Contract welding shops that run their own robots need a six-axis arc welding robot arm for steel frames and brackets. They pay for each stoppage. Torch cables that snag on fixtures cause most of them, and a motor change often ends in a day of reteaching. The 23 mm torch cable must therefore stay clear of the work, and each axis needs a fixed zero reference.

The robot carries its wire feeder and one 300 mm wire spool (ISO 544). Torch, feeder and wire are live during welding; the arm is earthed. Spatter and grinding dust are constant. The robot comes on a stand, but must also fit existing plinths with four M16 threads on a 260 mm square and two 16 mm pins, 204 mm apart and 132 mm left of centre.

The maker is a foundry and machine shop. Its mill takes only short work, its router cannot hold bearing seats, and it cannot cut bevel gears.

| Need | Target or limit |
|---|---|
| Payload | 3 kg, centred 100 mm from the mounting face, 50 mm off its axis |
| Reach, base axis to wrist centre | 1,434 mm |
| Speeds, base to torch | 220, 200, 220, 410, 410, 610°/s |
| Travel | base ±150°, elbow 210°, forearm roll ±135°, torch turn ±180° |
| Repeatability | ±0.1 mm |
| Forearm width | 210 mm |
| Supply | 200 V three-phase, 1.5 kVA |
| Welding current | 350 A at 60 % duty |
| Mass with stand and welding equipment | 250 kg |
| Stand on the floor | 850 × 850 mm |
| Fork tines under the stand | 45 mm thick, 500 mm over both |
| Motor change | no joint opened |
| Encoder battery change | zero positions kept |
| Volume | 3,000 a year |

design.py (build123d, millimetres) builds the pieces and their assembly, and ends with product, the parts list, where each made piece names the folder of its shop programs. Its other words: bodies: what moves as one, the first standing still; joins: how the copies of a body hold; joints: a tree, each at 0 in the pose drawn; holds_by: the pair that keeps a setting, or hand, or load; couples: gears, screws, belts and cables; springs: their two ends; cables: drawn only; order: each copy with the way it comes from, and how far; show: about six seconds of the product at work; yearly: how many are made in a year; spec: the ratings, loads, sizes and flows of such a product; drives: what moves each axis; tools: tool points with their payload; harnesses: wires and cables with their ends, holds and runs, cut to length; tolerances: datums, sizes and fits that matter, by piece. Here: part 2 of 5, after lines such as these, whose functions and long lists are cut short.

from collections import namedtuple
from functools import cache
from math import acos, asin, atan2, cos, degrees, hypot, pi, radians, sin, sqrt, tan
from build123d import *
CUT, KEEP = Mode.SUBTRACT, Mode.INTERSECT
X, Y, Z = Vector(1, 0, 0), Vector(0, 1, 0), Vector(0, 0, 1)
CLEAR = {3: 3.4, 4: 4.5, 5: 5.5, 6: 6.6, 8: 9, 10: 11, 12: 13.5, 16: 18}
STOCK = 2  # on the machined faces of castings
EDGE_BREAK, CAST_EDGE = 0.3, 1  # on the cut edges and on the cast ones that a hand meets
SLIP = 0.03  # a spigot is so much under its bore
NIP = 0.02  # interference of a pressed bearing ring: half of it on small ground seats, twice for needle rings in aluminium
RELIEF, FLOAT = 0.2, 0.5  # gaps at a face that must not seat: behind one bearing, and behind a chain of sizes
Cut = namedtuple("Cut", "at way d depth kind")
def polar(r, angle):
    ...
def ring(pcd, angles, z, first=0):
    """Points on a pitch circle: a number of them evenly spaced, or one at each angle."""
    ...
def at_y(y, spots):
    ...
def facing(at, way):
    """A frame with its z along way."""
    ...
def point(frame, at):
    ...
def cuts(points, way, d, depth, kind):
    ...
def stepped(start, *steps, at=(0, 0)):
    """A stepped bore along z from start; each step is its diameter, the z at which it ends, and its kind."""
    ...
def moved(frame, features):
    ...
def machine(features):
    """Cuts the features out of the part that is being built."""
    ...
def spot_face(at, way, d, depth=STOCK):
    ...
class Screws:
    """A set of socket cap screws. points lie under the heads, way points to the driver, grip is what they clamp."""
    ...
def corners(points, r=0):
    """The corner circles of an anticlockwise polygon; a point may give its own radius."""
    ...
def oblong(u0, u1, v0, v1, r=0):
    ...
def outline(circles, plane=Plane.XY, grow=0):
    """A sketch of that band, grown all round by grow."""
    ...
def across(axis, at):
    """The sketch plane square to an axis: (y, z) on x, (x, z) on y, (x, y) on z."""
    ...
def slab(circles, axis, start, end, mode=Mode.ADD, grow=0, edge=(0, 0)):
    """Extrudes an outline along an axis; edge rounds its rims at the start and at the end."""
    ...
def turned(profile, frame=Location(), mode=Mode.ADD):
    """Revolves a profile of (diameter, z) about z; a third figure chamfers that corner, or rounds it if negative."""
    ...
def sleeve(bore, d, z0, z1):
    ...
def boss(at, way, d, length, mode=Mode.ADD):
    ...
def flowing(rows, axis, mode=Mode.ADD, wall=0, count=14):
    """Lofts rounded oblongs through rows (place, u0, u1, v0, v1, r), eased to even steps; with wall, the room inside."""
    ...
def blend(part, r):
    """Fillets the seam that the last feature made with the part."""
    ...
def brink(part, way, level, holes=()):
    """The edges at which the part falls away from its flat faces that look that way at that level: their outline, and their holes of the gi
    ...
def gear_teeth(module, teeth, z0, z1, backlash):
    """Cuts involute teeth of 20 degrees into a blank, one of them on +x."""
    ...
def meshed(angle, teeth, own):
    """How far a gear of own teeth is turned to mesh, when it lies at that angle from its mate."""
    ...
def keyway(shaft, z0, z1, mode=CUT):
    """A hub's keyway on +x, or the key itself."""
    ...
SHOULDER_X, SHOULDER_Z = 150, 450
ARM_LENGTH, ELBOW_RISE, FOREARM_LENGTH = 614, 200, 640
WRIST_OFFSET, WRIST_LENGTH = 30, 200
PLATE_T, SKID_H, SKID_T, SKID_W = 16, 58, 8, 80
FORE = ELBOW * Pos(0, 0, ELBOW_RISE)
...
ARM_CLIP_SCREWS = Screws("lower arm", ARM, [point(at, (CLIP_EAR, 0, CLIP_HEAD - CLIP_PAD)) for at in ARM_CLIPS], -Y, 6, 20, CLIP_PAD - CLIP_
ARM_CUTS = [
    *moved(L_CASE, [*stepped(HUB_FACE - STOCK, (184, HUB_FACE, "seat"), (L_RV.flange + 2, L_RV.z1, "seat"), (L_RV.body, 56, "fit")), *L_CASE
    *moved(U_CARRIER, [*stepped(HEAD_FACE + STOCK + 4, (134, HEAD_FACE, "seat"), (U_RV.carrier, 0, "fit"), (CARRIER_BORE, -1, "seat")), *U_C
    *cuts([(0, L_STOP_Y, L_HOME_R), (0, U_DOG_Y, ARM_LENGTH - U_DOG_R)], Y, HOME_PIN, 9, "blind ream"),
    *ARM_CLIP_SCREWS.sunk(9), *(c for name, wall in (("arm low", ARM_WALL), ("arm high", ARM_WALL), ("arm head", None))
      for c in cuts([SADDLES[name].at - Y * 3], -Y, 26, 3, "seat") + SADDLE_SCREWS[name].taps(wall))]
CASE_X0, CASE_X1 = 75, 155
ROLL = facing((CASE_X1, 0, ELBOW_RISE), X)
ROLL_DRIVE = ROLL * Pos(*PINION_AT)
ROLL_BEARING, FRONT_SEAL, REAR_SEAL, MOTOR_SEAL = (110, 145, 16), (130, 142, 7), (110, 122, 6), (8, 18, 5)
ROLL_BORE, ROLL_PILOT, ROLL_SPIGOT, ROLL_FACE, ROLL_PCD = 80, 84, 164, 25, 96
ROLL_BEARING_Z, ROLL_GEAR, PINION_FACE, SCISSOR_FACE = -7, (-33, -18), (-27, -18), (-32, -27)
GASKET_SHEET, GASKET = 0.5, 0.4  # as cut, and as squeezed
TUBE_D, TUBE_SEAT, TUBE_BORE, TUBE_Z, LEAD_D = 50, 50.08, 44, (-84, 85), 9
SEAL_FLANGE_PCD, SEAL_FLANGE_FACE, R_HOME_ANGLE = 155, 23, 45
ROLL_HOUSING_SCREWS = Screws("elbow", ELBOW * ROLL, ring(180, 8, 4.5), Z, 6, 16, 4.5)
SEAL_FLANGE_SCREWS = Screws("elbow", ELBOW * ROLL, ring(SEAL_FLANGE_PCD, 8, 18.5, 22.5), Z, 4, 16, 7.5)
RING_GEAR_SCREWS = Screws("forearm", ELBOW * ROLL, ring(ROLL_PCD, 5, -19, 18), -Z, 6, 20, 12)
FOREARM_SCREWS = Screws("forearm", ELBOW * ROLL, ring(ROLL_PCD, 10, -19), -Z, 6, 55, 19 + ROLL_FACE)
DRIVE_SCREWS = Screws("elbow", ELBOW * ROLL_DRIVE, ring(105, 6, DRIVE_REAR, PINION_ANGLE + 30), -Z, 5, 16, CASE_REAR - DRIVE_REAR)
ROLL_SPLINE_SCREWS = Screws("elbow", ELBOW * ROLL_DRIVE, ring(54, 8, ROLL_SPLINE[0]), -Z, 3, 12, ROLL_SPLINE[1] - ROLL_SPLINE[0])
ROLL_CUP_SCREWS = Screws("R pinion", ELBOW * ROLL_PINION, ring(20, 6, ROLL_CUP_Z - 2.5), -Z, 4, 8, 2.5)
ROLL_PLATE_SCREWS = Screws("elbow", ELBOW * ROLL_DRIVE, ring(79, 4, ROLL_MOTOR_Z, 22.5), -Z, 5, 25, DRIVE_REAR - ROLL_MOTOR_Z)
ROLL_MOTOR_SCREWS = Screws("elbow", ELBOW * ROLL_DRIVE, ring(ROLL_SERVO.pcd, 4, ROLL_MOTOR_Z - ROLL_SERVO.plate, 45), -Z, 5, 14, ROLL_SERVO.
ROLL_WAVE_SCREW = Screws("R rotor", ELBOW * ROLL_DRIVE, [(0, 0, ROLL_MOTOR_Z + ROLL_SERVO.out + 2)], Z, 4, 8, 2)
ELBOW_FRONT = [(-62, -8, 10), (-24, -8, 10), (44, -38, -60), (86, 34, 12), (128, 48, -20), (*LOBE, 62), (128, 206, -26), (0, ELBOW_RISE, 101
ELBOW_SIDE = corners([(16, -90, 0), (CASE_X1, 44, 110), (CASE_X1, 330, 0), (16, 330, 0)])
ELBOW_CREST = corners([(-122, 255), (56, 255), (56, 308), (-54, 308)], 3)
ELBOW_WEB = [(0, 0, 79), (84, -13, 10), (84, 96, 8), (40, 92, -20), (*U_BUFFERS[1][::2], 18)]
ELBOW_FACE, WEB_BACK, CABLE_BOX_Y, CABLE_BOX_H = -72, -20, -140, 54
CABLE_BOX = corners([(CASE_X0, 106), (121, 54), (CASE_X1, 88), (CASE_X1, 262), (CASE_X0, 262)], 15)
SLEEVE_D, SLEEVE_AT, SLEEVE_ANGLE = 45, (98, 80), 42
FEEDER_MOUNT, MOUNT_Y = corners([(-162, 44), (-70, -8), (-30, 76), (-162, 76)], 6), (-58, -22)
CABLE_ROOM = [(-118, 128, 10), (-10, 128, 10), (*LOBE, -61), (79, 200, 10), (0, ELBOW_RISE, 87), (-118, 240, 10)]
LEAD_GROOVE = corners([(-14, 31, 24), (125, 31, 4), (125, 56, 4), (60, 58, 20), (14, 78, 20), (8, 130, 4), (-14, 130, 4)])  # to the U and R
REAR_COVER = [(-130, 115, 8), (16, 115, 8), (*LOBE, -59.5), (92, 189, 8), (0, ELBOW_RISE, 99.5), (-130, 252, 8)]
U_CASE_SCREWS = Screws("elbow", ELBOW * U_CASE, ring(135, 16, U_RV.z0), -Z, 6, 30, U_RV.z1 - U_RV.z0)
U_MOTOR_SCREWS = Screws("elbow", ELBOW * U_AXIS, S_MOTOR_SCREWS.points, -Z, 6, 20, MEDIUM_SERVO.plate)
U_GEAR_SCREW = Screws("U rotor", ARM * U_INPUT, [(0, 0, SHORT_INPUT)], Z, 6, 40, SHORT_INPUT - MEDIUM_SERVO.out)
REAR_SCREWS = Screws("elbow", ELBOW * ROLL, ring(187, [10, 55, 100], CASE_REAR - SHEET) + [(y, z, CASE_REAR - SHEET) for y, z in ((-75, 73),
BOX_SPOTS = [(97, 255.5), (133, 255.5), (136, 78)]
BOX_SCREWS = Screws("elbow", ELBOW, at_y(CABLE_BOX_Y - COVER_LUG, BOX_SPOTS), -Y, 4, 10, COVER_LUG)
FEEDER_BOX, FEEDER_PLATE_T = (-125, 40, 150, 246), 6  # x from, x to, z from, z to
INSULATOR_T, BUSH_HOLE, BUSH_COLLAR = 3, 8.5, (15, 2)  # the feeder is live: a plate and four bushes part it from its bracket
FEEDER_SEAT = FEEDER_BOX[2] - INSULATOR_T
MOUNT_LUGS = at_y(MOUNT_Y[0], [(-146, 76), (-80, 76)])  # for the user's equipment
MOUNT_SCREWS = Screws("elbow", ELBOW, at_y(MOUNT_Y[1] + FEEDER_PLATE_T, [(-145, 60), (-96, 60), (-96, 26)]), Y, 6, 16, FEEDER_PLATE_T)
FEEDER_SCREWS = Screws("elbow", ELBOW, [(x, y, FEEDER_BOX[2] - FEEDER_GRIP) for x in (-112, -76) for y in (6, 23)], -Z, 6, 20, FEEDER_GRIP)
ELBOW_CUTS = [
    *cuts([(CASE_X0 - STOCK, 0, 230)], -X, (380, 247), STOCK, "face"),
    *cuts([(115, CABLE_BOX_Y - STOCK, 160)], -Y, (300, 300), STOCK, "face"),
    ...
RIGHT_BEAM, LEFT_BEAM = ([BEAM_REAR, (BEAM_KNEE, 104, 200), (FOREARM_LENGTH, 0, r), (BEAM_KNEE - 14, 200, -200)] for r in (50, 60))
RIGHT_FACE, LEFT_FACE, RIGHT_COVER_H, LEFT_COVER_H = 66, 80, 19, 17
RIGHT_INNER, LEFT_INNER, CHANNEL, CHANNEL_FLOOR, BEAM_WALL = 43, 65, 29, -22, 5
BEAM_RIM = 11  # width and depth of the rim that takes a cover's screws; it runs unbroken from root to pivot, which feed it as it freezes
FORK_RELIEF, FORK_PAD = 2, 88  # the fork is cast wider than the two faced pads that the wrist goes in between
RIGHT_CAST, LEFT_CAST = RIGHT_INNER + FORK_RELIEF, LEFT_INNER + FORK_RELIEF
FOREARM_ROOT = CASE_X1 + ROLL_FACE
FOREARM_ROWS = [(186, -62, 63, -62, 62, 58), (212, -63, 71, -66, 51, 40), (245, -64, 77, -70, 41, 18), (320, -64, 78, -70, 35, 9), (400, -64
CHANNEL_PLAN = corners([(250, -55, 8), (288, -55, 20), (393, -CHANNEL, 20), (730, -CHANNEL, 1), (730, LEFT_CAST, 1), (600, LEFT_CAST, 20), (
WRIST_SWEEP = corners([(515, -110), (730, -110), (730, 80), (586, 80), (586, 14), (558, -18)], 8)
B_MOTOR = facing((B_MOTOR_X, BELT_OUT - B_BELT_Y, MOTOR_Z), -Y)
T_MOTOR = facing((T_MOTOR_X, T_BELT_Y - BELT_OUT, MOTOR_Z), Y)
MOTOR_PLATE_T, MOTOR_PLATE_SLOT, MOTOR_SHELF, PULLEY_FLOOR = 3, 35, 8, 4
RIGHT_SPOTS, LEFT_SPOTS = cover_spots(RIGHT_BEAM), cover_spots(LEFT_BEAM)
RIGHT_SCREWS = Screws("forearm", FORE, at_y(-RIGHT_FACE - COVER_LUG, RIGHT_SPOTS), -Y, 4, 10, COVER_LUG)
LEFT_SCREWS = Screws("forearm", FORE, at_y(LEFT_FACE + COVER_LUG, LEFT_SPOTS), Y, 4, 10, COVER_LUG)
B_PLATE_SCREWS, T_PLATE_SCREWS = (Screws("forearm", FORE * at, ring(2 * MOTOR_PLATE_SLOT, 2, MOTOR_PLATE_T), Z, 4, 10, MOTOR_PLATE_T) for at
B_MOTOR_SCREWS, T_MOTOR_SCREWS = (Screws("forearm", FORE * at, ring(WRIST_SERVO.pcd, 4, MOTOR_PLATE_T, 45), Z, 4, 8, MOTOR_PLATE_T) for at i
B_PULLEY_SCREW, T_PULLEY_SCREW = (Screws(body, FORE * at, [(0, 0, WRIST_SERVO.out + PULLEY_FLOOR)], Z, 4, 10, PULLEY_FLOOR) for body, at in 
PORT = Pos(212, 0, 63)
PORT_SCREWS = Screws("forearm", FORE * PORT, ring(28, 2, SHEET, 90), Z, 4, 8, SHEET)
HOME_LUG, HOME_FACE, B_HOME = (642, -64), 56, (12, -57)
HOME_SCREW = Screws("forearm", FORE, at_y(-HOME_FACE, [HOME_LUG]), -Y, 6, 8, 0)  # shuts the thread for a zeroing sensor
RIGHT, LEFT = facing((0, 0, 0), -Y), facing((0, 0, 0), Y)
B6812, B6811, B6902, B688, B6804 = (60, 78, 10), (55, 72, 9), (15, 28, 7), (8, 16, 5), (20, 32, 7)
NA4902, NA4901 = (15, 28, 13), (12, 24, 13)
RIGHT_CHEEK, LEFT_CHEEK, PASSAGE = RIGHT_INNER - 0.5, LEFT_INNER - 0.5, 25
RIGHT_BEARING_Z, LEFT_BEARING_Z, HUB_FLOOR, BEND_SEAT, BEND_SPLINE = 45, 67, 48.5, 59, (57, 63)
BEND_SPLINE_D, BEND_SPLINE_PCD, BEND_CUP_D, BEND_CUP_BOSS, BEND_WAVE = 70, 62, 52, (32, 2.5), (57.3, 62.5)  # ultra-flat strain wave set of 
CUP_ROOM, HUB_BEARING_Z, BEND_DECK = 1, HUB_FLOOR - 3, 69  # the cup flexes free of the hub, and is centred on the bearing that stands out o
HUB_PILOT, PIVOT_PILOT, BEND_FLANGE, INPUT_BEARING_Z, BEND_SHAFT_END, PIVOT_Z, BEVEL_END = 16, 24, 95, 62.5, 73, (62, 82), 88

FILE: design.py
HUB_SCREWS = Screws("wrist", WRIST * RIGHT, ring(24, 9, HUB_FLOOR + BEND_CUP_BOSS[1]), Z, 4, 16, HUB_FLOOR + BEND_CUP_BOSS[1] - RIGHT_CHEEK)
PIVOT_SCREWS = Screws("wrist", WRIST * LEFT, ring(44, [22, 158, 202, 338], 73), Z, 4, 16, 73 - LEFT_CHEEK)
BEND_HOUSING_SCREWS = Screws("forearm", FORE * WRIST_AT * RIGHT, ring(85, 4, BEND_SEAT + 2.5, 45), Z, 4, 10, 2.5)
BEND_SPLINE_SCREWS = Screws("forearm", FORE * WRIST_AT * RIGHT, ring(BEND_SPLINE_PCD, [a for a in range(0, 360, 30) if a % 180 != 90], RIGHT_FACE), Z, 3, 8, RIGHT_FACE - BEND_SPLINE[1])
BEND_PULLEY_SCREWS = Screws("B input", FORE * WRIST_AT * RIGHT, ring(9, 3, BEND_SHAFT_END + 3.5), Z, 3, 8, 3.5)
TWIST_PULLEY_SCREW = Screws("T input", WRIST * LEFT, [(0, 0, BEVEL_END + FLOAT + 1)], Z, 4, 8, FLOAT + 1)
B_PORTS = cuts(ring(BEND_SPLINE_PCD - 2, 2, BEND_DECK, 90), Z, 6, BEND_DECK - BEND_SPLINE[1], "through tap")  # grease in and out, through two holes of the spline
FOREARM_CUTS = [
    *cuts([(445, -RIGHT_FACE - STOCK, -18)], -Y, (600, 250), STOCK, "face"),
    *cuts([(445, LEFT_FACE + STOCK, -18)], Y, (600, 250), STOCK, "face"),
    *moved(Pos(0, 0, -ELBOW_RISE) * ROLL, [*stepped(ROLL_FACE - STOCK, (140, ROLL_FACE, "seat"), (ROLL_PILOT, ROLL_FACE + 4, "fit")), *stepped(69, (TUBE_D, TUBE_Z[1], "fit")), *FOREARM_SCREWS.taps()]),
    *moved(WRIST_AT * RIGHT, [*stepped(RIGHT_FACE, (BEND_FLANGE, BEND_SEAT - RELIEF, "seat"), (B6812[1], RIGHT_BEARING_Z, "fit"), (73, RIGHT_INNER - STOCK, "seat")), *BEND_HOUSING_SCREWS.taps()]),
    *moved(WRIST_AT * LEFT, stepped(LEFT_FACE, (B6811[1], LEFT_BEARING_Z - FLOAT, "fit"), (67, LEFT_INNER - STOCK, "seat"))),  # the right bearing locates the wrist, the left one floats
    *(c for side, inner in ((RIGHT, RIGHT_INNER), (LEFT, LEFT_INNER)) for c in moved(WRIST_AT * side, stepped(inner, (FORK_PAD + 4, inner - STOCK, "back face")))),
    *moved(B_MOTOR, B_PLATE_SCREWS.taps(MOTOR_SHELF)), *moved(T_MOTOR, T_PLATE_SCREWS.taps(MOTOR_SHELF)),
    *RIGHT_SCREWS.taps()[:1], *RIGHT_SCREWS.taps()[2:], *LEFT_SCREWS.taps(), *HOME_SCREW.taps(HOME_FACE - RIGHT_CAST),
    *moved(WRIST_AT, cuts(at_y(-HOME_FACE, [B_HOME]), -Y, WRIST_HOME_PIN, HOME_FACE - RIGHT_CAST, "ream")),
    *cuts([(FOREARM_ROOT + 1, *polar(SEAL_FLANGE_PCD / 2, R_HOME_ANGLE))], -X, HOME_PIN, 9, "ream"),
    *moved(PORT, [*PORT_SCREWS.taps(), *stepped(0, (16, -26, "drill"))])]

# ---- Twist drive: bevel pair, column shaft and spur pair
BEVEL_TEETH, BEVEL_FACE, TWIST_MODULE, TWIST_TEETH = (15, 30), 5, 1, (18, 90)
COLUMN_Y = sqrt((TWIST_MODULE * sum(TWIST_TEETH) / 2) ** 2 - WRIST_OFFSET ** 2)
COLUMN_ANGLE = degrees(atan2(COLUMN_Y, -WRIST_OFFSET))
COLUMN = Pos(0, COLUMN_Y, 0)
SHAFT_TURN = meshed(COLUMN_ANGLE, TWIST_TEETH[1], TWIST_TEETH[0])
COLUMN_SHAFT = COLUMN * Rot(0, 0, SHAFT_TURN)
COLUMN_TOP, COLUMN_D, SHAFT_Z, BALL_Z, NEEDLE_Z, PINION_TOP = 44, 34, (-158.5, -7), -24, (-40, -145), -148.5
BEVEL_SHIM = (8, 11, 0.3)  # one behind each bevel gear, chosen from 0.1 to 0.5 to set the contact and 0.03 of backlash
KEY_LENGTH, KEY_Z = 7, (-153.5, -12)
CAP_T = 4
CAP_SCREWS = Screws("wrist", WRIST * COLUMN, ring(44, 2, COLUMN_TOP + GASKET + CAP_T), Z, 4, 12, GASKET + CAP_T)
VENT_SCREW = Screws("wrist", WRIST * COLUMN, [(0, 0, COLUMN_TOP + GASKET + CAP_T)], Z, 5, 8, 0)
WHEEL_SCREW = Screws("T shaft", WRIST * COLUMN_SHAFT, [(0, 0, SHAFT_Z[1] + 1)], Z, 3, 6, 1)
PINION_SCREW = Screws("T shaft", WRIST * COLUMN_SHAFT, [(0, 0, SHAFT_Z[0] - 1)], -Z, 3, 6, 1)

# ---- Wrist body and output: z = 0 on the tool flange
BELL_FACE, BELL_BORE, BELL_TOP, CABLE_BORE = 14, 94, 78, 42
BELL = [(0, 20), (104, 20), (104, 50), (101, 53), (90, BELL_TOP, -4), (0, BELL_TOP)]
EAR_PCD, EAR_ANGLES, EAR_R = 107, [28, 168, 218, 332], 6.5
EAR = [(*polar(EAR_PCD / 2, a), EAR_R) for a in EAR_ANGLES]
EARS = [EAR[0], (0, 0, 52.5), (-WRIST_OFFSET, COLUMN_Y, COLUMN_D / 2 + 1), EAR[1], EAR[2], (0, 0, 52.5), EAR[3]]  # the joint of wrist body and twist housing
UPPER_SEAL, LOWER_SEAL, TWIST_GEAR = (65, 78, 6), (70, 82, 6), (42, 50)
CHEEK = corners([(-36, -10), (-37, -66), (-12, -134), (50, -134), (27, -56), (34, -10)], 6)
CAP_PLAN = oblong(-28, 28, -19, 19, 9)
TWIST_HOUSING_SCREWS = Screws("wrist", TOOL, ring(EAR_PCD, EAR_ANGLES, 9.5), -Z, 4, 12, BELL_FACE - 9.5)
BEARING_COVER_SCREWS = Screws("wrist", TOOL, ring(86, 6, 37), Z, 3, 8, 3)
FLANGE_SCREWS = Screws("flange", TOOL, ring(52, 6, 5, 30), -Z, 4, 16, BELL_FACE - 5)
TORCH_DISC, TORCH_POSTS = (78, 12), 54  # the insulating disc; the heads of the torch's own screws lie 3 below its face
TORCH_SCREWS = Screws("flange", TOOL, ring(56, 6, -10), -Z, 4, 16, 10)
POST_SCREWS = Screws("flange", TOOL, ring(TORCH_POSTS, 3, 4 - TORCH_DISC[1], 30), Z, 5, 12, 4)
FLANGE_PINS, TOOL_PIN, DOWEL = ring(51, [14, 194], BELL_FACE), ring(60, [104], 0), (4, 10)
T_FILLER = Cut(Vector(0, 54, 42), Y, 6, 8, "through tap")
T_HOME_R, OUTPUT_TOP = 27.5, 69
BELL_SCREW = Screws("wrist", TOOL, [(-32, -50, 22)], -Y, 4, 8, 0)  # shuts a thread for the user's lead clamp
WRIST_CUTS = [
    *cuts([(0, -RIGHT_CHEEK - STOCK, 0)], -Y, 90, STOCK, "seat"), *cuts([(0, LEFT_CHEEK + STOCK, 0)], Y, 62, STOCK, "seat"),
    *cuts([(0, COLUMN_Y, COLUMN_TOP + STOCK)], Z, 72, STOCK, "seat"),
    *moved(RIGHT, [*stepped(RIGHT_CHEEK, (HUB_PILOT, RIGHT_CHEEK - 3, "fit")), *HUB_SCREWS.taps()]),
    *moved(LEFT, [*stepped(LEFT_CHEEK, (PIVOT_PILOT, 54, "fit")), *PIVOT_SCREWS.taps()]),
    *moved(COLUMN, [*stepped(COLUMN_TOP, (33.5, BALL_Z + 8, "seat"), (B6804[1] - NIP, BALL_Z, "fit"), (NA4902[1] - 2 * NIP, NEEDLE_Z[0], "fit"), (25, NEEDLE_Z[0] - 2, "seat")), *CAP_SCREWS.taps(),
                    *stepped(BELL_FACE - WRIST_LENGTH, (NA4901[1] + 1.5, NEEDLE_Z[1] - 2, "seat"), (NA4901[1] - 2 * NIP, NEEDLE_Z[1] + NA4901[2], "fit"))]),
    *cuts(at_y(-RIGHT_CHEEK, [B_HOME]), -Y, WRIST_HOME_PIN, 8, "blind ream"),
    *moved(TOOL_AT, [*cuts([(0, 0, BELL_FACE - STOCK)], -Z, (220, 220), STOCK, "face"), *stepped(BELL_FACE, (BELL_BORE, 52, "fit"), (UPPER_SEAL[1], 64, "fit"), (68, 71, "seat")), *TWIST_HOUSING_SCREWS.taps(),
                     *spot_face(T_FILLER.at, Y, 18), T_FILLER, *BELL_SCREW.taps(), *cuts([(T_HOME_R, 0, 71)], -Z, WRIST_HOME_PIN, 18, "ream")])]

# ---- Torch
NECK_TOP, NECK_STRAIGHT, NECK_R, NECK_ANGLE, NECK_D, TORCH_TURN = -150, 18, 110, 33, 22, 6
NECK_END = Pos(polar(NECK_R, NECK_ANGLE)[0] - NECK_R, 0, NECK_TOP - NECK_STRAIGHT - polar(NECK_R, NECK_ANGLE)[1]) * Rot(0, NECK_ANGLE, 0)
TORCH = TOOL * Rot(0, 0, TORCH_TURN)
NOZZLE_LENGTH = 92


# ================================================================ Castings: each is its skin less its cored room, then machined


@cache
def base_skin():
    with BuildPart() as base:
        foot = oblong(-FOOT / 2, FOOT / 2, -FOOT / 2, FOOT / 2, 14)
        loft([outline(foot, across("z", -STOCK), 0.4), outline(foot, across("z", FOOT_T))], ruled=True)
        turned(DRUM)
        blend(base, 4)
        with BuildPart():  # connector box
            loft([outline(BOX_PLAN, across("z", -STOCK)), outline(BOX_PLAN, across("z", BOX_TOP), -2.5)], ruled=True)
            fillet(faces().sort_by(Axis.Z)[-1].edges(), 1.4)
        slab([(S_BUFFER[0], 0, STOP_BOSS / 2 + 4), (-136, -38, 4), (-136, 38, 4)], "z", BOX_TOP - 4, S_BUFFER[2] - 4, edge=(0, 3))  # buttress of the S stop
        boss((*S_BUFFER[:2], BOX_TOP), Z, STOP_BOSS, S_BUFFER[2] + STOCK - BOX_TOP)
        turned([(0, DRUM_TOP - 20), (18, DRUM_TOP - 20, -5), (18, DRUM_TOP + STOCK), (0, DRUM_TOP + STOCK)], Rot(0, 0, S_HOME_ANGLE) * Pos(RIM_PCD / 2, 0))  # zeroing lug
    return base.part


@cache
def base_room():
    with BuildPart() as room:
        turned(DRUM_ROOM)
        slab(BOX_MOUTH, "x", PANEL_X - 30, PANEL_X + 25)
        slab(BOX_THROAT, "x", -175, -100)
        slab(oblong(-115, 115, 8, BOX_TOP - 8, 10), "x", PANEL_X + 15, -165, edge=(5, 5))
        boss((*S_BUFFER[:2], 121), Z, STOP_BOSS - 6, 20, CUT)
        slab(oblong(EARTH_SEATS[0].Y - 11, EARTH_SEATS[1].Y + 11, 0, 40, 6), "x", EARTH_X + 1, EARTH_X + 16, CUT)  # earth post
        for at in EARTH_SEATS:
            boss(at - X * STOCK, X, 14, 8, CUT)
        turned(PEDESTAL_ROOM)
    return room.part


def stop_boss(at, mode=Mode.ADD):
    turned([(0, -STOCK), (STOP_BOSS, -STOCK), (STOP_BOSS, 41, -5), (0, 41)], facing(at, Y), mode)


@cache
def turret_skin():
    with BuildPart() as turret:
        turned(TURRET_TUB)
        flowing(TURRET_NECK, "z")
        turned([(0, L_MOTOR_Y - SHOULDER_BACK), (SHOULDER_D - 4, L_MOTOR_Y - SHOULDER_BACK, -9), (SHOULDER_D, L_MOTOR_Y - SHOULDER_FACE, -4), (0, L_MOTOR_Y - SHOULDER_FACE)], L_AXIS * Rot(0, 0, 180))
        blend(turret, 10)
        turned(TURRET_DISC)
        slab(corners(S_DOG), "z", RIM_Z[0] + 0.5, RIM_Z[1] - 0.5)
        slab(oblong(SHOULDER_X - 20, SHOULDER_X + 20, SHOULDER_Z + 85, SHOULDER_Z + 128, 4), "y", SHOULDER_FACE + 1, -26)  # zeroing lug
        blend(turret, 5)
        for at in L_BUFFERS:
            stop_boss(at)
        slab(corners(TRAY_PLAN), "z", TRAY_FLOOR, TRAY_TOP + STOCK)
        blend(turret, 3)
        slab(corners(SIDE_BOX), "y", SIDE_Y - STOCK, -104)
        slab(oblong(-44, 68, 234, 321, 10), "y", 90, SPOOL_PAD_Y + STOCK)  # pad of the spool bracket
        blend(turret, 3)
        slab(oblong(40, 142, 70, 168, 8), "z", 247, 278, edge=(3, 3))  # lifting ribs
        blend(turret, 2)
        slab(oblong(40, 122, -158, -60, 8), "z", 214, 234, edge=(3, 3))
        for at in ring(RIM_PCD, [*DOG_ANGLES, S_HOME_ANGLE], RIM_Z[1]):  # no cutter reaches the upper mouths of the rim's holes, so their countersinks are cast
            turned([(0, -1.5), (4.5, -1.5), (8.5, 0.5), (0, 0.5)], Pos(at), CUT)
    return turret.part


@cache
def turret_room():
    with BuildPart() as room:
        slab(corners(TRAY_PLAN), "z", TRAY_FLOOR + 8, TRAY_TOP + 60, grow=-6)
        slab(oblong(TRAY_FRONT - 6, 0, -200, 200), "z", 150, 400, CUT)
        slab(SIDE_ROOM, "y", SIDE_Y + 10, SIDE_WALL)
        with BuildPart():  # mouth of the side box
            slab(SIDE_ROOM, "y", SIDE_Y - 20, SIDE_Y + 10)
            slab(oblong(-200, TRAY_FRONT + 10, 100, 400), "y", -200, 0, CUT)
        for p in LID_SCREWS.points:
            boss((p.X, p.Y, TRAY_TOP - 16), Z, 16, 100, CUT)
        slab(MOTOR_WELL, "z", S_MOTOR_Z + STOCK, 368, edge=(5, 0))
        flowing([(212, 20, 142, -88, 98, 50), *TURRET_NECK[1:4], (348, 56, 213, -40, 104, 23)], "z", wall=12, count=7)
        slab(oblong(-12, 36, 244, 311, 8), "y", 80, SPOOL_PAD_Y + 20)
        slab(oblong(10, 72, 244, 311, 8), "y", 70, 110)
        turned(sleeve(0, 192, TRAY_FLOOR, S_MOTOR_Z + STOCK), mode=CUT)
        for at in L_BUFFERS:
            stop_boss(at, CUT)
        slab([(-LOOP_R + 2, -34, 19), (-LOOP_R + 2, 28, 19)], "z", 170, S_MOTOR_Z + 10)  # way of the harness
        turned([(0, -10), (MOTOR_BASE_D + 3, -10), (MOTOR_BASE_D + 3, MOTOR_BASE_SEAT - 9), (MOTOR_BASE_D - 5, MOTOR_BASE_SEAT - 9), (MOTOR_BASE_D - 5, MOTOR_BASE_SEAT + STOCK),
                (MOTOR_BASE_FLANGE + 4, MOTOR_BASE_SEAT + STOCK), (MOTOR_BASE_FLANGE + 5, 50), (0, 50)], S_AXIS)
        turned([(0, -170), (178, -170), (170, -STOCK), (38, -STOCK), (38, MOTOR_WALL + 5), (142, MOTOR_WALL + 5), (144, 60), (0, 60)], L_AXIS)
    return room.part


@cache
def lower_arm_skin():
    with BuildPart() as arm:
        flowing(ARM_ROWS, "z", count=22)
        turned(ARM_HUB, L_CASE * Rot(0, 0, -90))
        blend(arm, 4)
        turned(ARM_HEAD, U_CARRIER * Rot(0, 0, -90))
        blend(arm, 6)
        slab(corners(L_STOP), "y", L_STOP_Y, -82, edge=(2, 0))
        blend(arm, 2)
        slab(oblong(-12, 12, ARM_LENGTH - U_DOG_R - 11, ARM_LENGTH - U_DOG_R + 11, 3), "y", -98, U_DOG_Y, edge=(0, CAST_EDGE))  # dog of the U stop
        blend(arm, 3)
        for z0, z1 in ARM_WINDOWS:
            slab([(0, z0 + WINDOW_W / 2, WINDOW_W / 2), (0, z1 - WINDOW_W / 2, WINDOW_W / 2)], "y", -200, -122, CUT)
            blend(arm, 2)
    return arm.part


@cache
def lower_arm_room():
    with BuildPart() as room:
        flowing([(92, -64, 64, -146, -67, 19), *ARM_ROWS[2:7], (530, -55, 55, -150, -97, 16)], "z", wall=ARM_WALL)
        for at in ARM_CLIPS:  # pads of the conduit clips
            slab(oblong(-60, -8, at.position.Z - 11, at.position.Z + 11, 8), "y", CLIP_PAD, -180, CUT)
        turned([(0, 0), (154, 0), (154, L_RV.z1 - STOCK), (131, L_RV.z1 - STOCK), (131, 66, -2), (112, 66.5), (112, 73, -3), (0, 73)], L_CASE * Rot(0, 0, -90))
    return room.part


@cache
def elbow_skin():
    with BuildPart() as elbow:
        slab(ELBOW_FRONT, "x", CASE_X0 - STOCK, CASE_X1 + 10)
        slab(ELBOW_SIDE, "y", -200, 200, KEEP)
        blend(elbow, 4)
        slab(ELBOW_CREST, "x", CASE_X0 - STOCK, CASE_X1 - 6, edge=(0, 2))
        blend(elbow, 3)
        slab(CABLE_BOX, "y", CABLE_BOX_Y - STOCK, -60)
        slab(oblong(CABLE_BOX_Y, -60, 100, 262, 8), "x", CASE_X0 - STOCK, CASE_X0 + 14)
        slab(ELBOW_WEB, "y", ELBOW_FACE, WEB_BACK, edge=(CAST_EDGE, 5))
        slab(FEEDER_MOUNT, "y", *MOUNT_Y, edge=(3, CAST_EDGE))
        blend(elbow, 6)
        turned([(0, -STOCK), (134, -STOCK, STOCK + CAST_EDGE), (136, 24), (0, 24)], U_AXIS)
        blend(elbow, 4)
        slab([(0, -66, 18), (0, -U_DOG_R, 9)], "y", ELBOW_FACE + 1, ELBOW_FACE + 14, edge=(CAST_EDGE, CAST_EDGE))  # zeroing lug
        for x, _, z in MOUNT_LUGS:
            turned([(0, MOUNT_Y[0]), *((18, y, -CAST_EDGE) for y in MOUNT_Y), (0, MOUNT_Y[1])], facing((x, 0, z), Y))
        turned(sleeve(0, 150, U_RV.z1 - STOCK, U_RV.z1 + 2), U_CASE)
        turned(sleeve(0, 192, -2, STOCK), ROLL)
        chamfer(brink(elbow.part, -X, CASE_X0 - STOCK), CAST_EDGE)
    return elbow.part


@cache
def elbow_room():
    with BuildPart() as room:
        slab(CABLE_ROOM, "x", CASE_X0 - 10, CASE_X1 - 48, edge=(0, 3))
        boss(SADDLES["room"].at, X, 24, 14, CUT)
        slab(corners([(91, 108), (116, 84), (147, 106), (147, 247), (91, 247)], 8), "y", CABLE_BOX_Y - 20, -100, edge=(0, 4))
        boss(SADDLES["box"].at, Y, 28, 40, CUT)
        slab(corners([(86, 52), (112, 30), (142, 68), (142, 108), (103, 108), (103, 130), (86, 130)], 6), "y", -62, -22, edge=(4, 4))
        slab(LEAD_GROOVE, "x", CASE_X0 - 4, SADDLES["pocket"].at.X, edge=(0, 3))
        turned([(0, -60), (116, -60), (116, -36), (158, -36, -2), (158, 20), (0, 20)], ROLL)
        turned([(0, -100), (89, -100), (89, -62), (96, -62), (96, -16, -2), (24, -16), (24, 20), (0, 20)], ROLL_DRIVE)
        turned([(0, -20), (38, -20), (38, 20), (96, 20, -6), (118, 44), (118, 90), (0, 90)], U_AXIS)
    return room.part


@cache
def forearm_skin():
    with BuildPart() as forearm:
        slab(RIGHT_BEAM, "y", -RIGHT_FACE - STOCK, 0)
        slab(LEFT_BEAM, "y", 0, LEFT_FACE + STOCK)
        flowing(FOREARM_ROWS, "x")
        blend(forearm, 3)
        turned([(0, -STOCK), (134, -STOCK), (134, 12, -6), (84, 58), (0, 58)], facing((FOREARM_ROOT, 0, 0), X) * Rot(0, 0, -90))
        blend(forearm, 2)
        turned([(0, -30), (56, -30), (44, 0, -2), (0, 0)], PORT)
        blend(forearm, 6)
        slab([(HOME_LUG[0], -36, 24), (*HOME_LUG, 13)], "y", -HOME_FACE, -RIGHT_CAST)
        add(channel(0), mode=CUT)
        blend(forearm, 3)
        for side, inner in ((RIGHT, RIGHT_INNER), (LEFT, LEFT_INNER)):
            turned(sleeve(0, FORK_PAD, inner - STOCK, inner + 2 * FORK_RELIEF), WRIST_AT * side)
        slab([(*polar(56, R_HOME_ANGLE), 13), (*polar(SEAL_FLANGE_PCD / 2, R_HOME_ANGLE), 8)], "x", FOREARM_ROOT + 1, FOREARM_ROOT + 10)  # zeroing lug
    return forearm.part


def channel(wall):
    """The open way of the torch cable between the beams, and the room in which the wrist swings."""
    with BuildPart() as way:
        slab(CHANNEL_PLAN, "z", -130, 100, grow=wall)
        slab(oblong(150, 400 - wall, -160, CHANNEL_FLOOR - wall, 14 - wall), "y", -100, 100, CUT)
        slab(WRIST_SWEEP, "y", -RIGHT_CAST - wall, LEFT_CAST + wall, grow=wall)
    return way.part

@cache
def forearm_room():
    with BuildPart() as room:
        for beam, face, side in ((RIGHT_BEAM, RIGHT_FACE, -1), (LEFT_BEAM, LEFT_FACE, 1)):
            with BuildPart():
                slab(beam, "y", 0, side * (face - BEAM_RIM), grow=-BEAM_WALL)
                slab(beam, "y", 0, side * (face + 20), grow=-BEAM_RIM)
                boss((FOREARM_LENGTH, 0, 0), Y * side, 2 * beam[2][2] - 4 * side, 120, CUT)
        add(channel(BEAM_WALL), mode=CUT)
        slab(oblong(150, 202, -100, 10), "y", -58, 58, CUT)  # flange
        slab(oblong(150, 260, CHANNEL_FLOOR - 9, 10), "y", -50, 50, CUT)  # seat of the guide tube
        for at in (B_MOTOR, T_MOTOR):  # shelves of the motor plates
            with BuildPart(mode=Mode.PRIVATE) as shelf:
                slab(oblong(-44, 50, -42, 42), "z", -MOTOR_SHELF, 0)
                slab(oblong(-28, 28, -22, 22, 3), "z", -MOTOR_SHELF, 0, CUT)
            add(at * shelf.part, mode=CUT)
        turned([(0, 0), (68, 0), (68, BEND_SEAT + STOCK), (BEND_FLANGE - 5, BEND_SEAT + STOCK), (BEND_FLANGE - 5, 90), (0, 90)], WRIST_AT * RIGHT)
        turned(sleeve(0, 62, 0, 100), WRIST_AT * LEFT)
        turned([(0, 0), (78, 0), (78, 69, -3), (TUBE_BORE, 69), (TUBE_BORE, 100), (0, 100)], Pos(0, 0, -ELBOW_RISE) * ROLL)
    return room.part


@cache
def wrist_skin():
    with BuildPart() as wrist:
        turned(BELL, TOOL_AT)
        slab([(x + WRIST_OFFSET, y, r) for x, y, r in EARS], "z", BELL_FACE - STOCK - WRIST_LENGTH, 27 - WRIST_LENGTH)
        slab([(WRIST_OFFSET, 0, 28), (0, COLUMN_Y, COLUMN_D / 2 + 0.5)], "z", 20 - WRIST_LENGTH, BELL_TOP - 3 - WRIST_LENGTH, edge=(0, 0.4))
        slab(oblong(53.5, 75, -9, 9, 2), "z", 60 - WRIST_LENGTH, BELL_TOP + 11 - WRIST_LENGTH)  # zeroing lug
        blend(wrist, 3)
        turned(sleeve(0, COLUMN_D, -130, -20), COLUMN)
        slab(oblong(-28, 28, PASSAGE, LEFT_CHEEK - 1, 9), "z", -48, COLUMN_TOP + STOCK, edge=(4, 0))  # bevel gear housing
        blend(wrist, 6)
        slab(oblong(20, 44, PASSAGE + 2, LEFT_CHEEK - 3, 3), "z", -46, -28)
        boss((0, 58, 0), Y, 55, LEFT_CHEEK + STOCK - 58)
        slab(CHEEK, "y", 1 - RIGHT_CHEEK, -PASSAGE - 1, edge=(3, 3))
        blend(wrist, 8)
        turned([(0, PASSAGE), (84, PASSAGE, -3), (84, RIGHT_CHEEK - 1.5), (62, RIGHT_CHEEK - 1.5), (62, RIGHT_CHEEK + STOCK), (0, RIGHT_CHEEK + STOCK)], RIGHT)
        slab([(-27, -58, 7), (-19, -38, 7)], "y", -30, 40)  # bridge behind the torch cable
        slab([(-12, -65, 17), (12, -62, 13)], "y", 8 - RIGHT_CHEEK, -RIGHT_CHEEK, edge=(0, 0.8))  # zeroing pad
        boss(point(TOOL_AT, T_FILLER.at + Y * STOCK), -Y, 14, 10)
        boss(point(TOOL_AT, BELL_SCREW.points[0]), Y, 13, 18)
    return wrist.part


@cache
def wrist_room():
    with BuildPart() as room:
        turned([(0, -10), (89, -10), (89, 50, -2), (62, 50), (62, 69, -2), (46, 69), (46, BELL_TOP + 1), (0, BELL_TOP + 1)], TOOL_AT)
        turned([(0, -WRIST_LENGTH), (20, -WRIST_LENGTH), (20, NEEDLE_Z[0] + 3), (28, BALL_Z + 10), (28, COLUMN_TOP + 20), (0, COLUMN_TOP + 20)], COLUMN)
    return room.part


def casting(skin, room, features):
    with BuildPart() as piece:
        add(skin)
        add(room, mode=CUT)
        machine(features)
    return piece.part


def make_base():
    return casting(base_skin(), base_room(), BASE_CUTS)


def make_turret():
    return casting(turret_skin(), turret_room(), TURRET_CUTS)


def make_lower_arm():
    return casting(lower_arm_skin(), lower_arm_room(), ARM_CUTS)


def make_elbow_casing():
    return casting(elbow_skin(), elbow_room(), ELBOW_CUTS)


def make_forearm():
    return casting(forearm_skin(), forearm_room(), FOREARM_CUTS)


def make_wrist_body():
    return casting(wrist_skin(), wrist_room(), WRIST_CUTS)


# ================================================================ Die-cast covers: z = 0 on the joint face

Cover = namedtuple("Cover", "rim spots height bevel")
RIGHT_COVER = Cover(RIGHT_BEAM, RIGHT_SPOTS, RIGHT_COVER_H, 9)
LEFT_COVER = Cover([(x, -z, r) for x, z, r in LEFT_BEAM[::-1]], [(x, -z) for x, z in LEFT_SPOTS], LEFT_COVER_H, 9)
BOX_COVER, BOX_BEVEL = Cover(CABLE_BOX, BOX_SPOTS, CABLE_BOX_H, 7), 22


def cover_form(cover, wall=0):
    draft, top, rim = tan(radians(2.5)), cover.height - wall, outline(cover.rim).wire()
    knee = cover.height - cover.bevel - 0.4 * wall
    with BuildPart() as form:
        levels = [(0, 0), (knee, draft * knee), (top, draft * knee + 0.8 * (top - knee))]
        loft([outline(cover.rim, across("z", z), -wall - lean) for z, lean in levels], ruled=True)
        fillet([e for group in form.edges().group_by(Axis.Z)[2::2] for e in group], 5 - wall)
        if cover is BOX_COVER:
            x = CASE_X1 - BOX_BEVEL - 1.4 * wall
            slab(corners([(x + 40, cover.height - 40), (x + 40, cover.height + 5), (x - 5, cover.height + 5)]), "y", 0, 300, CUT)
        for spot in cover.spots:
            mouth = Vector(spot) + (rim.closest_points(Vector(spot))[0] - Vector(spot)).normalized() * 14
            notch = [(*spot, 4.5), (mouth.X, mouth.Y, 8)]
            loft([outline(notch, across("z", z), wall + draft * (z - COVER_LUG)) for z in ((-1 if wall else COVER_LUG), cover.height + 1)], ruled=True, mode=CUT)
    return form.part


def cover_holes(cover):
    return cuts([(*spot, COVER_LUG) for spot in cover.spots], Z, CLEAR[4], COVER_LUG, "drill")


def sleeve_notch():
    """Where the harness enters the elbow's cable box."""
    with BuildPart() as notch:
        slab([(0, -30, SLEEVE_D / 2 + 3), (0, 23.5, SLEEVE_D / 2)], "x", -12, 9)
        slab(oblong(-40, 40, -40, 40), "z", -70, 0, CUT)
    return Pos(*SLEEVE_AT) * Rot(0, 0, SLEEVE_ANGLE) * notch.part


def make_cover(cover):
    with BuildPart() as piece:
        add(cover_form(cover))
        add(cover_form(cover, COVER_WALL), mode=CUT)
        if cover is BOX_COVER:
            add(sleeve_notch(), mode=CUT)
        machine(cover_holes(cover))
    return piece.part


def make_right_belt_cover():
    return make_cover(RIGHT_COVER)


def make_left_belt_cover():
    return make_cover(LEFT_COVER)


def make_cable_box_cover():
    return make_cover(BOX_COVER)


# ================================================================ Sheet metal and stand


def plate(circles, t, holes=(), windows=()):
    """A flat piece, z from 0 to t; holes are (x, y, diameter)."""
    with BuildPart() as piece:
        with BuildSketch():
            add(outline(circles))
            for window in windows:
                add(outline(window), mode=CUT)
            for x, y, d in holes:
                with Locations((x, y)):
                    Circle(d / 2, mode=CUT)
        extrude(amount=t)
    return piece.part


def plate_edges(blank, holes=()):
    """The edges of a thick plate that are broken, by the face that they lie on."""
    return {"+Z": brink(blank, Z, blank.bounding_box().max.Z, holes), "-Z": brink(blank, -Z, 0, holes)}


def broken(blank, pick, **words):
    """The blank with a small chamfer on the edges that pick finds."""
    with BuildPart() as piece:
        add(blank)
        chamfer([e for edges in pick(piece.part, **words).values() for e in edges], EDGE_BREAK)
    return piece.part


def pierced(screws, frame=Location(), tapped=False):
    """The holes for a set of screws in the sheet that lies at frame."""
    spots = [point(frame.inverse(), p) for p in screws.points]
    return [(p.X, p.Y, screws.d if tapped else CLEAR[screws.d]) for p in spots]


def folded(path, t, r, axis, start, end):
    """A bent strip: path is one side of its section, and the metal lies to the left of it."""
    ways = [(Vector(b) - Vector(a)).normalized() for a, b in zip(path, path[1:])]
    near, far = [], []
    for p, into, out in zip(path, ways[:1] + ways, ways + ways[-1:]):
        q, turn = Vector(p) + Z.cross(into + out) * (t / (1 + into.dot(out))), into.cross(out).Z
        near.append((*p, 0 if abs(turn) < 1e-6 else r + t * (turn > 0)))
        far.append((q.X, q.Y, 0 if abs(turn) < 1e-6 else r + t * (turn < 0)))
    slab(corners(near + far[::-1]), axis, start, end)


PLATE_PIN_HOLES = [(x, y, FOOT_PIN_SHANK) for x, y, _ in FOOT_PINS]


def floor_plate_blank():
    spare = [(x, y, d) for d, spots in PLATE_HOLES.items() for x, y in spots]
    return plate(oblong(PLATE_REAR, PLATE_FRONT, -PLATE_HALF, PLATE_HALF, 3), PLATE_T, spare + pierced(FOOT_SCREWS, tapped=True) + PLATE_PIN_HOLES)


def make_floor_plate():
    return broken(floor_plate_blank(), plate_edges, holes=[*PLATE_HOLES, FOOT_SCREWS.d])


def make_skid_web():
    with BuildPart() as web:
        Box(PLATE_FRONT - PLATE_REAR, SKID_T, SKID_H - SKID_T)
    return web.part


def make_skid_foot():
    with BuildPart() as foot:
        Box(PLATE_FRONT - PLATE_REAR, SKID_W, SKID_T)
        machine(ANCHORS)
    return foot.part


PANEL_TAPS = pierced(SOCKET_SCREWS, tapped=True) + pierced(HATCH_SCREWS, Pos(-BATTERY_Y, 0), tapped=True)
HATCH_TAPS = pierced(STRAP_SCREWS, tapped=True) + [(u, v, 3) for u, v, _ in STANDOFFS]


def make_connector_panel():
    windows = [oblong(y - 17.5, y + 17.5, 8.5 - pitch / 2, pitch / 2 - 8.5, 2) for y, pitch in zip(SOCKET_Y, SOCKET_PITCH)] + [oblong(BATTERY_Y - 33, BATTERY_Y + 33, -49.5, 49.5, 2)]
    return plate(oblong(-114, 114, -62, 62, 5), PANEL_T, pierced(PANEL_SCREWS) + PANEL_TAPS + [(S_DRAIN.at.Y, S_DRAIN.at.Z - PANEL_Z, GROMMET_HOLE)], windows)


def make_battery_hatch():
    return plate(oblong(-40, 40, -59, 59, 4), PANEL_T, pierced(HATCH_SCREWS) + HATCH_TAPS)


STRAP_PATH = [(side * u, v) for side in (-1, 1) for u, v in [(27.5, STRAP_NIP), (CELLS[1] / 2, STRAP_NIP), (CELLS[1] / 2, CELLS[2])][::-side]]


def make_battery_strap():
    with BuildPart() as strap:
        folded(STRAP_PATH, STRAP_T, STRAP_T, "x", -STRAP_W / 2, STRAP_W / 2)
        machine(moved(Pos(0, -CELLS_V), STRAP_SCREWS.holes()))
    return strap.part


def make_battery_board():
    w, h = BOARD_SIZE
    return plate(oblong(-w / 2, w / 2, -h / 2, h / 2), BOARD_T, [(p.X, p.Y, 3.2) for p in BOARD_SCREWS.points])


def make_tray_lid():
    edge = TRAY_FRONT - 3
    return plate(corners([(edge, TRAY_PLAN[1][1], 3), *TRAY_PLAN[2:5], (edge, SIDE_Y + 3 * tan(radians(WING_ANGLE)), 3)]), SHEET, pierced(LID_SCREWS) + pierced(SADDLE_SCREWS["lid"]))


def make_rating_plate():
    w, h, t = RATING_PLATE
    return plate(oblong(-w / 2, w / 2, -h / 2, h / 2, 3), t)


SIDE_COVER_AT = facing((TRAY_FRONT, SIDE_Y, TRAY_FLOOR), -Y)
SIDE_COVER_RIM = corners([(-110, 0, 0), *[(x - TRAY_FRONT, z - TRAY_FLOOR, r) for x, z, r in SIDE_BOX[1:-1]], (-110, TRAY_TOP - TRAY_FLOOR, 0)])
SIDE_COVER_PATH = [polar(WING_LENGTH, 180 + WING_ANGLE), (0, 0), (180, 0)]


def make_side_cover():
    with BuildPart() as cover:
        folded(SIDE_COVER_PATH, SHEET, SHEET, "y", -10, 170)
        slab(SIDE_COVER_RIM, "z", -60, 10, KEEP)
        machine(moved(SIDE_COVER_AT.inverse(), SIDE_SCREWS.holes() + moved(WING, WING_SCREWS.holes()) + cuts(at_y(SIDE_Y, [HOLE_PLUG_AT]), Y, HOLE_PLUG, SHEET, "drill")))
    return cover.part


def make_rear_cover():
    return plate([(y, z - ELBOW_RISE, r) for y, z, r in REAR_COVER], SHEET, pierced(REAR_SCREWS) + [(0, 0, TUBE_D + 2)])


def make_port_cover():
    return plate([(0, -9, 11), (0, 9, 11)], SHEET, pierced(PORT_SCREWS))


def make_column_cap():
    return plate(CAP_PLAN, CAP_T, pierced(CAP_SCREWS) + pierced(VENT_SCREW, tapped=True))


def make_cap_gasket():
    return plate(CAP_PLAN, GASKET_SHEET, pierced(CAP_SCREWS) + [(0, 0, 30)])


def make_wrist_motor_plate():  # its slots tension the belt
    slots = [[(p.X - 2, 0, CLEAR[4] / 2), (p.X + 2, 0, CLEAR[4] / 2)] for p in B_PLATE_SCREWS.points]
    return plate(corners([(-43, -8), (-24, -22), (24, -22), (43, -8), (43, 8), (24, 22), (-24, 22), (-43, 8)], 3), MOTOR_PLATE_T,
                 pierced(B_MOTOR_SCREWS) + [(0, 0, WRIST_SERVO.spigot + 0.3)], slots)


FEEDER_BRACKET_AT = Pos(0, MOUNT_Y[1], FEEDER_SEAT)
BUSH_HOLES = cuts([(p.X, p.Y, FEEDER_BOX[2]) for p in FEEDER_SCREWS.points], Z, BUSH_HOLE, INSULATOR_T + FEEDER_PLATE_T, "drill")
INSULATOR_SIZE, INSULATOR_AT = (70, 60, INSULATOR_T), Pos(-94, 9, FEEDER_SEAT + INSULATOR_T / 2)
INSULATOR_HOLES = moved(INSULATOR_AT.inverse(), BUSH_HOLES)
FEEDER_BRACKET_PATH = [(0, -138), (0, 0), (56, 0)]


def make_feeder_bracket():
    with BuildPart() as bracket:
        folded(FEEDER_BRACKET_PATH[::-1], FEEDER_PLATE_T, FEEDER_PLATE_T, "x", -160, -60)
        slab(corners([(-156, -97), (-100, -133), (-82, -133), (-82, -67), (-64, -30), (-64, 20), (-124, 20), (-124, -30), (-156, -67)], 5), "y", -10, 70, KEEP)
        machine(moved(FEEDER_BRACKET_AT.inverse(), MOUNT_SCREWS.holes() + BUSH_HOLES))
    return bracket.part


def make_feeder_insulator():
    with BuildPart() as insulator:
        Box(*INSULATOR_SIZE)
        machine(INSULATOR_HOLES)
    return insulator.part


SPOOL_BRACKET_AT = facing((0, SPOOL_PAD_Y + BRACKET_T, 0), -Y)
SPOOL_BRACKET_TAPS = pierced(CASE_SCREWS, SPOOL.inverse() * SPOOL_BRACKET_AT, tapped=True) + pierced(TIP_SCREW, SPOOL_BRACKET_AT, tapped=True)
SPOOL_BRACKET_HOLES = [hole for screws, at in ((BRACKET_SCREWS, Location()), (AXLE_SCREW, SPOOL), (GUIDE_SCREWS, GUIDE)) for hole in pierced(screws, at.inverse() * SPOOL_BRACKET_AT)]


def spool_bracket_blank():
    return plate(SPOOL_BRACKET, BRACKET_T, SPOOL_BRACKET_TAPS + SPOOL_BRACKET_HOLES)


def make_spool_bracket():
    return broken(spool_bracket_blank(), plate_edges)


# ================================================================ Spool case

Pan = namedtuple("Pan", "outside inside rim lugs")  # the lugs run from the z of rim, where the mould parts, to that of lugs
CASE_RIBS = [p for d in (230, 262, 292) for p in ((d - 4, CASE_BACK), (d - 2, CASE_BACK - 1.2), (d + 2, CASE_BACK - 1.2), (d + 4, CASE_BACK))]
LUG_ANGLES, LUG_ROOT = (-32, -39, -46, -53), 1.6
SPOOL_KEEPER = [(62, CASE_FRONT - CASE_WALL, -0.8), (61, SPOOL_Z0 + SPOOL_WIDTH + 2), (58, SPOOL_Z0 + SPOOL_WIDTH + 2), (57, CASE_FRONT - CASE_WALL, -0.8)]
SPOOL_CASE = Pan([(0, 0), (96, 0, -5), (112, CASE_BACK, -3), *CASE_RIBS, (CASE_D - 11, CASE_BACK, -10), (CASE_D - 3.4, CASE_SEAM - 6), (CASE_D - 3.6, CASE_SEAM - 6), (CASE_D - 4.2, CASE_SEAM + 6), (0, CASE_SEAM + 6)],
                 [(0, CASE_WALL), (92, CASE_WALL, -2), (108, CASE_BACK + CASE_WALL, -6), (CASE_D - 17, CASE_BACK + CASE_WALL, -7), (CASE_D - 10, CASE_SEAM + 6), (0, CASE_SEAM + 6)], CASE_SEAM - 6, CASE_SEAM - 46)
SPOOL_LID = Pan([(0, CASE_SEAM - 4), (CASE_D + 3, CASE_SEAM - 4), (CASE_D + 2.4, CASE_SEAM + 9, 1.5), (CASE_D - 4, CASE_SEAM + 9), (CASE_D - 8, CASE_FRONT, -10), (0, CASE_FRONT)],
                [(0, CASE_SEAM - 4), (CASE_D - 2.6, CASE_SEAM - 4), (CASE_D - 3.2, CASE_SEAM + 6), (CASE_D - 10, CASE_SEAM + 6), (CASE_D - 14, CASE_FRONT - CASE_WALL, -7), *SPOOL_KEEPER, (0, CASE_FRONT - CASE_WALL)], CASE_SEAM - 4, CASE_SEAM + 40)
WIRE_EXIT, WIRE_WINDOW = -159, corners([(-31, 34, 6), (31, 34, 6), (36, 110), (-36, 110)])  # the wire passes clear from every layer and turn of the spool
SPOOL_CASE_CUTS = CASE_SCREWS.holes() + stepped(CASE_WALL, (AXLE_FOOT + 1, 0, "drill"))
SPOOL_LID_CUTS = stepped(CASE_FRONT, (CLEAR[10], CASE_FRONT - CASE_WALL, "drill"))
# The spool sits on an insulating hub; a nut sets the spring that presses this on a friction washer, about 1.3 N m
AXLE_JOURNAL, AXLE_THREAD, BRAKE_T, HUB_POCKET, BRAKE_SPRING, THRUST_WASHER = 30, (20, 42), 2, (42, 92), (22, 28, 30), (21, 37, 3)
BRAKE_SPRING_Z = HUB_POCKET[1] + THRUST_WASHER[2]
SPOOL_AXLE = [(0, 0), (AXLE_FOOT, 0, 0.5), (AXLE_FOOT, CASE_WALL + FLOAT), (AXLE_D, CASE_WALL + FLOAT, 1), (AXLE_D, CASE_BACK), (AXLE_JOURNAL, CASE_BACK, -0.5), (AXLE_JOURNAL, HUB_POCKET[1] - 2, 1),
              (AXLE_THREAD[0], HUB_POCKET[1] - 2, -1), (AXLE_THREAD[0], CASE_FRONT - CASE_WALL, 1.5), (0, CASE_FRONT - CASE_WALL)]  # its foot seats on the bracket
SPOOL_AXLE_CUTS = AXLE_SCREW.taps() + cuts([(0, 0, CASE_FRONT - CASE_WALL)], Z, 10, KNOB_STUD + 2, "tap")


def pan_skin(shape):
    with BuildPart() as skin:
        turned(shape.outside)
        for angle in LUG_ANGLES:
            loft([Rot(0, 0, angle) * outline(oblong(CASE_D / 2 - 10, CASE_D / 2 + out, -half, half), across("z", z)) for z, out, half in ((shape.rim, 10, 1.5), (shape.lugs, 1, 0.7))], ruled=True)
            fillet(skin.edges(Select.NEW).filter_by(Plane.XY, reverse=True), LUG_ROOT)
    return skin.part


def wire_window():
    with BuildPart() as window:
        slab(WIRE_WINDOW, "x", CASE_D / 2 - 20, CASE_D / 2 + 5)
    return Rot(0, 0, WIRE_EXIT) * window.part


def make_pan(shape, features):
    with BuildPart() as pan:
        add(pan_skin(shape))
        turned(shape.inside, mode=CUT)
        if shape is SPOOL_CASE:
            add(wire_window(), mode=CUT)
        machine(features)
    return pan.part


def make_spool_case():
    return make_pan(SPOOL_CASE, SPOOL_CASE_CUTS)


def make_spool_lid():
    return make_pan(SPOOL_LID, SPOOL_LID_CUTS)


def make_spool_axle():
    return round_piece(SPOOL_AXLE, SPOOL_AXLE_CUTS)


GUIDE_CUTS = GUIDE_SCREWS.taps() + cuts([(0, GUIDE_Y, GUIDE_BLOCK[2] / 2)], Z, GUIDE_THREAD, GUIDE_BLOCK[2], "through tap")


def make_guide_block():
    """It insulates the live wire's coupling from the bracket."""
    with BuildPart() as block:
        Box(*GUIDE_BLOCK, align=(Align.CENTER, Align.MIN, Align.CENTER))
        machine(GUIDE_CUTS)
    return block.part


# ================================================================ Turned pieces: a profile that starts in the bore at the lower end, and its holes

Round = namedtuple("Round", "profile features teeth key", defaults=((), None, None))


def round_piece(profile, features=(), teeth=None, key=None):
    with BuildPart() as piece:
        turned(profile)
        machine(features)
        if key:
            keyway(*key)
        if teeth:
            gear_teeth(*teeth)
    return piece.part


def input_gear(servo, reducer, length):
    """Profile, holes, teeth and keyway of the gear on a main motor's shaft; the lip seal runs on its sleeve"""
    tip, stem = reducer.module * (reducer.pinion + 2), int(reducer.module * (reducer.pinion - 2.5) - 0.4)
    profile = [(servo.shaft, 3, 0.5), (INPUT_SLEEVE, 3, 0.5), (INPUT_SLEEVE, servo.out + 6, 1), (stem, servo.out + 6, -1), (stem, length - INPUT_FACE, -0.5),
               (tip, length - INPUT_FACE), (tip, length, 0.5), (CLEAR[6], length), (CLEAR[6], servo.out), (servo.shaft, servo.out)]
    return Round(profile, (), (reducer.module, reducer.pinion, length - INPUT_FACE, length, BACKLASH), (servo.shaft, 3, min(servo.out - 2, 27)))


S_INPUT_GEAR = input_gear(MEDIUM_SERVO, S_RV, LONG_INPUT)


def make_s_input_gear():
    return round_piece(*S_INPUT_GEAR)


L_INPUT_GEAR = input_gear(LARGE_SERVO, L_RV, LONG_INPUT)


def make_l_input_gear():
    return round_piece(*L_INPUT_GEAR)


U_INPUT_GEAR = input_gear(MEDIUM_SERVO, U_RV, SHORT_INPUT)


def make_u_input_gear():
    return round_piece(*U_INPUT_GEAR)


MOTOR_BASE = Round([(38, MOTOR_WALL), (38, INPUT_SEAL_Z + INPUT_SEAL[2]), (INPUT_SEAL[1], INPUT_SEAL_Z + INPUT_SEAL[2]), (INPUT_SEAL[1], 4, 0.5), (MEDIUM_SERVO.spigot, 4), (MEDIUM_SERVO.spigot, 0, 0.5),
                    (MOTOR_BASE_D - 0.1, 0, 1), (MOTOR_BASE_D - 0.1, MOTOR_BASE_SEAT), (MOTOR_BASE_FLANGE, MOTOR_BASE_SEAT), (MOTOR_BASE_FLANGE, MOTOR_WALL + 5, 0.5), (S_RV.carrier, MOTOR_WALL + 5, 0.5), (S_RV.carrier, MOTOR_WALL)],
                   [*S_MOTOR_SCREWS.taps(), *moved(Pos(0, 0, MOTOR_WALL), S_CARRIER_SCREWS.sunk(12)), *moved(S_AXIS.inverse(), [S_FILLER]), *MOTOR_BASE_SCREWS.sunk(8.5)])


def make_motor_base():
    return round_piece(*MOTOR_BASE)


ROLL_HOUSING = Round([(136, -12), (ROLL_SPIGOT - SLIP, -12, 1), (ROLL_SPIGOT - SLIP, 0), (194, 0), (194, 11, 0.5), (ROLL_BEARING[1], 11, 0.5), (ROLL_BEARING[1], ROLL_BEARING_Z), (136, ROLL_BEARING_Z)],
                     ROLL_HOUSING_SCREWS.sunk(6.5) + SEAL_FLANGE_SCREWS.taps())


def make_roll_housing():
    return round_piece(*ROLL_HOUSING)
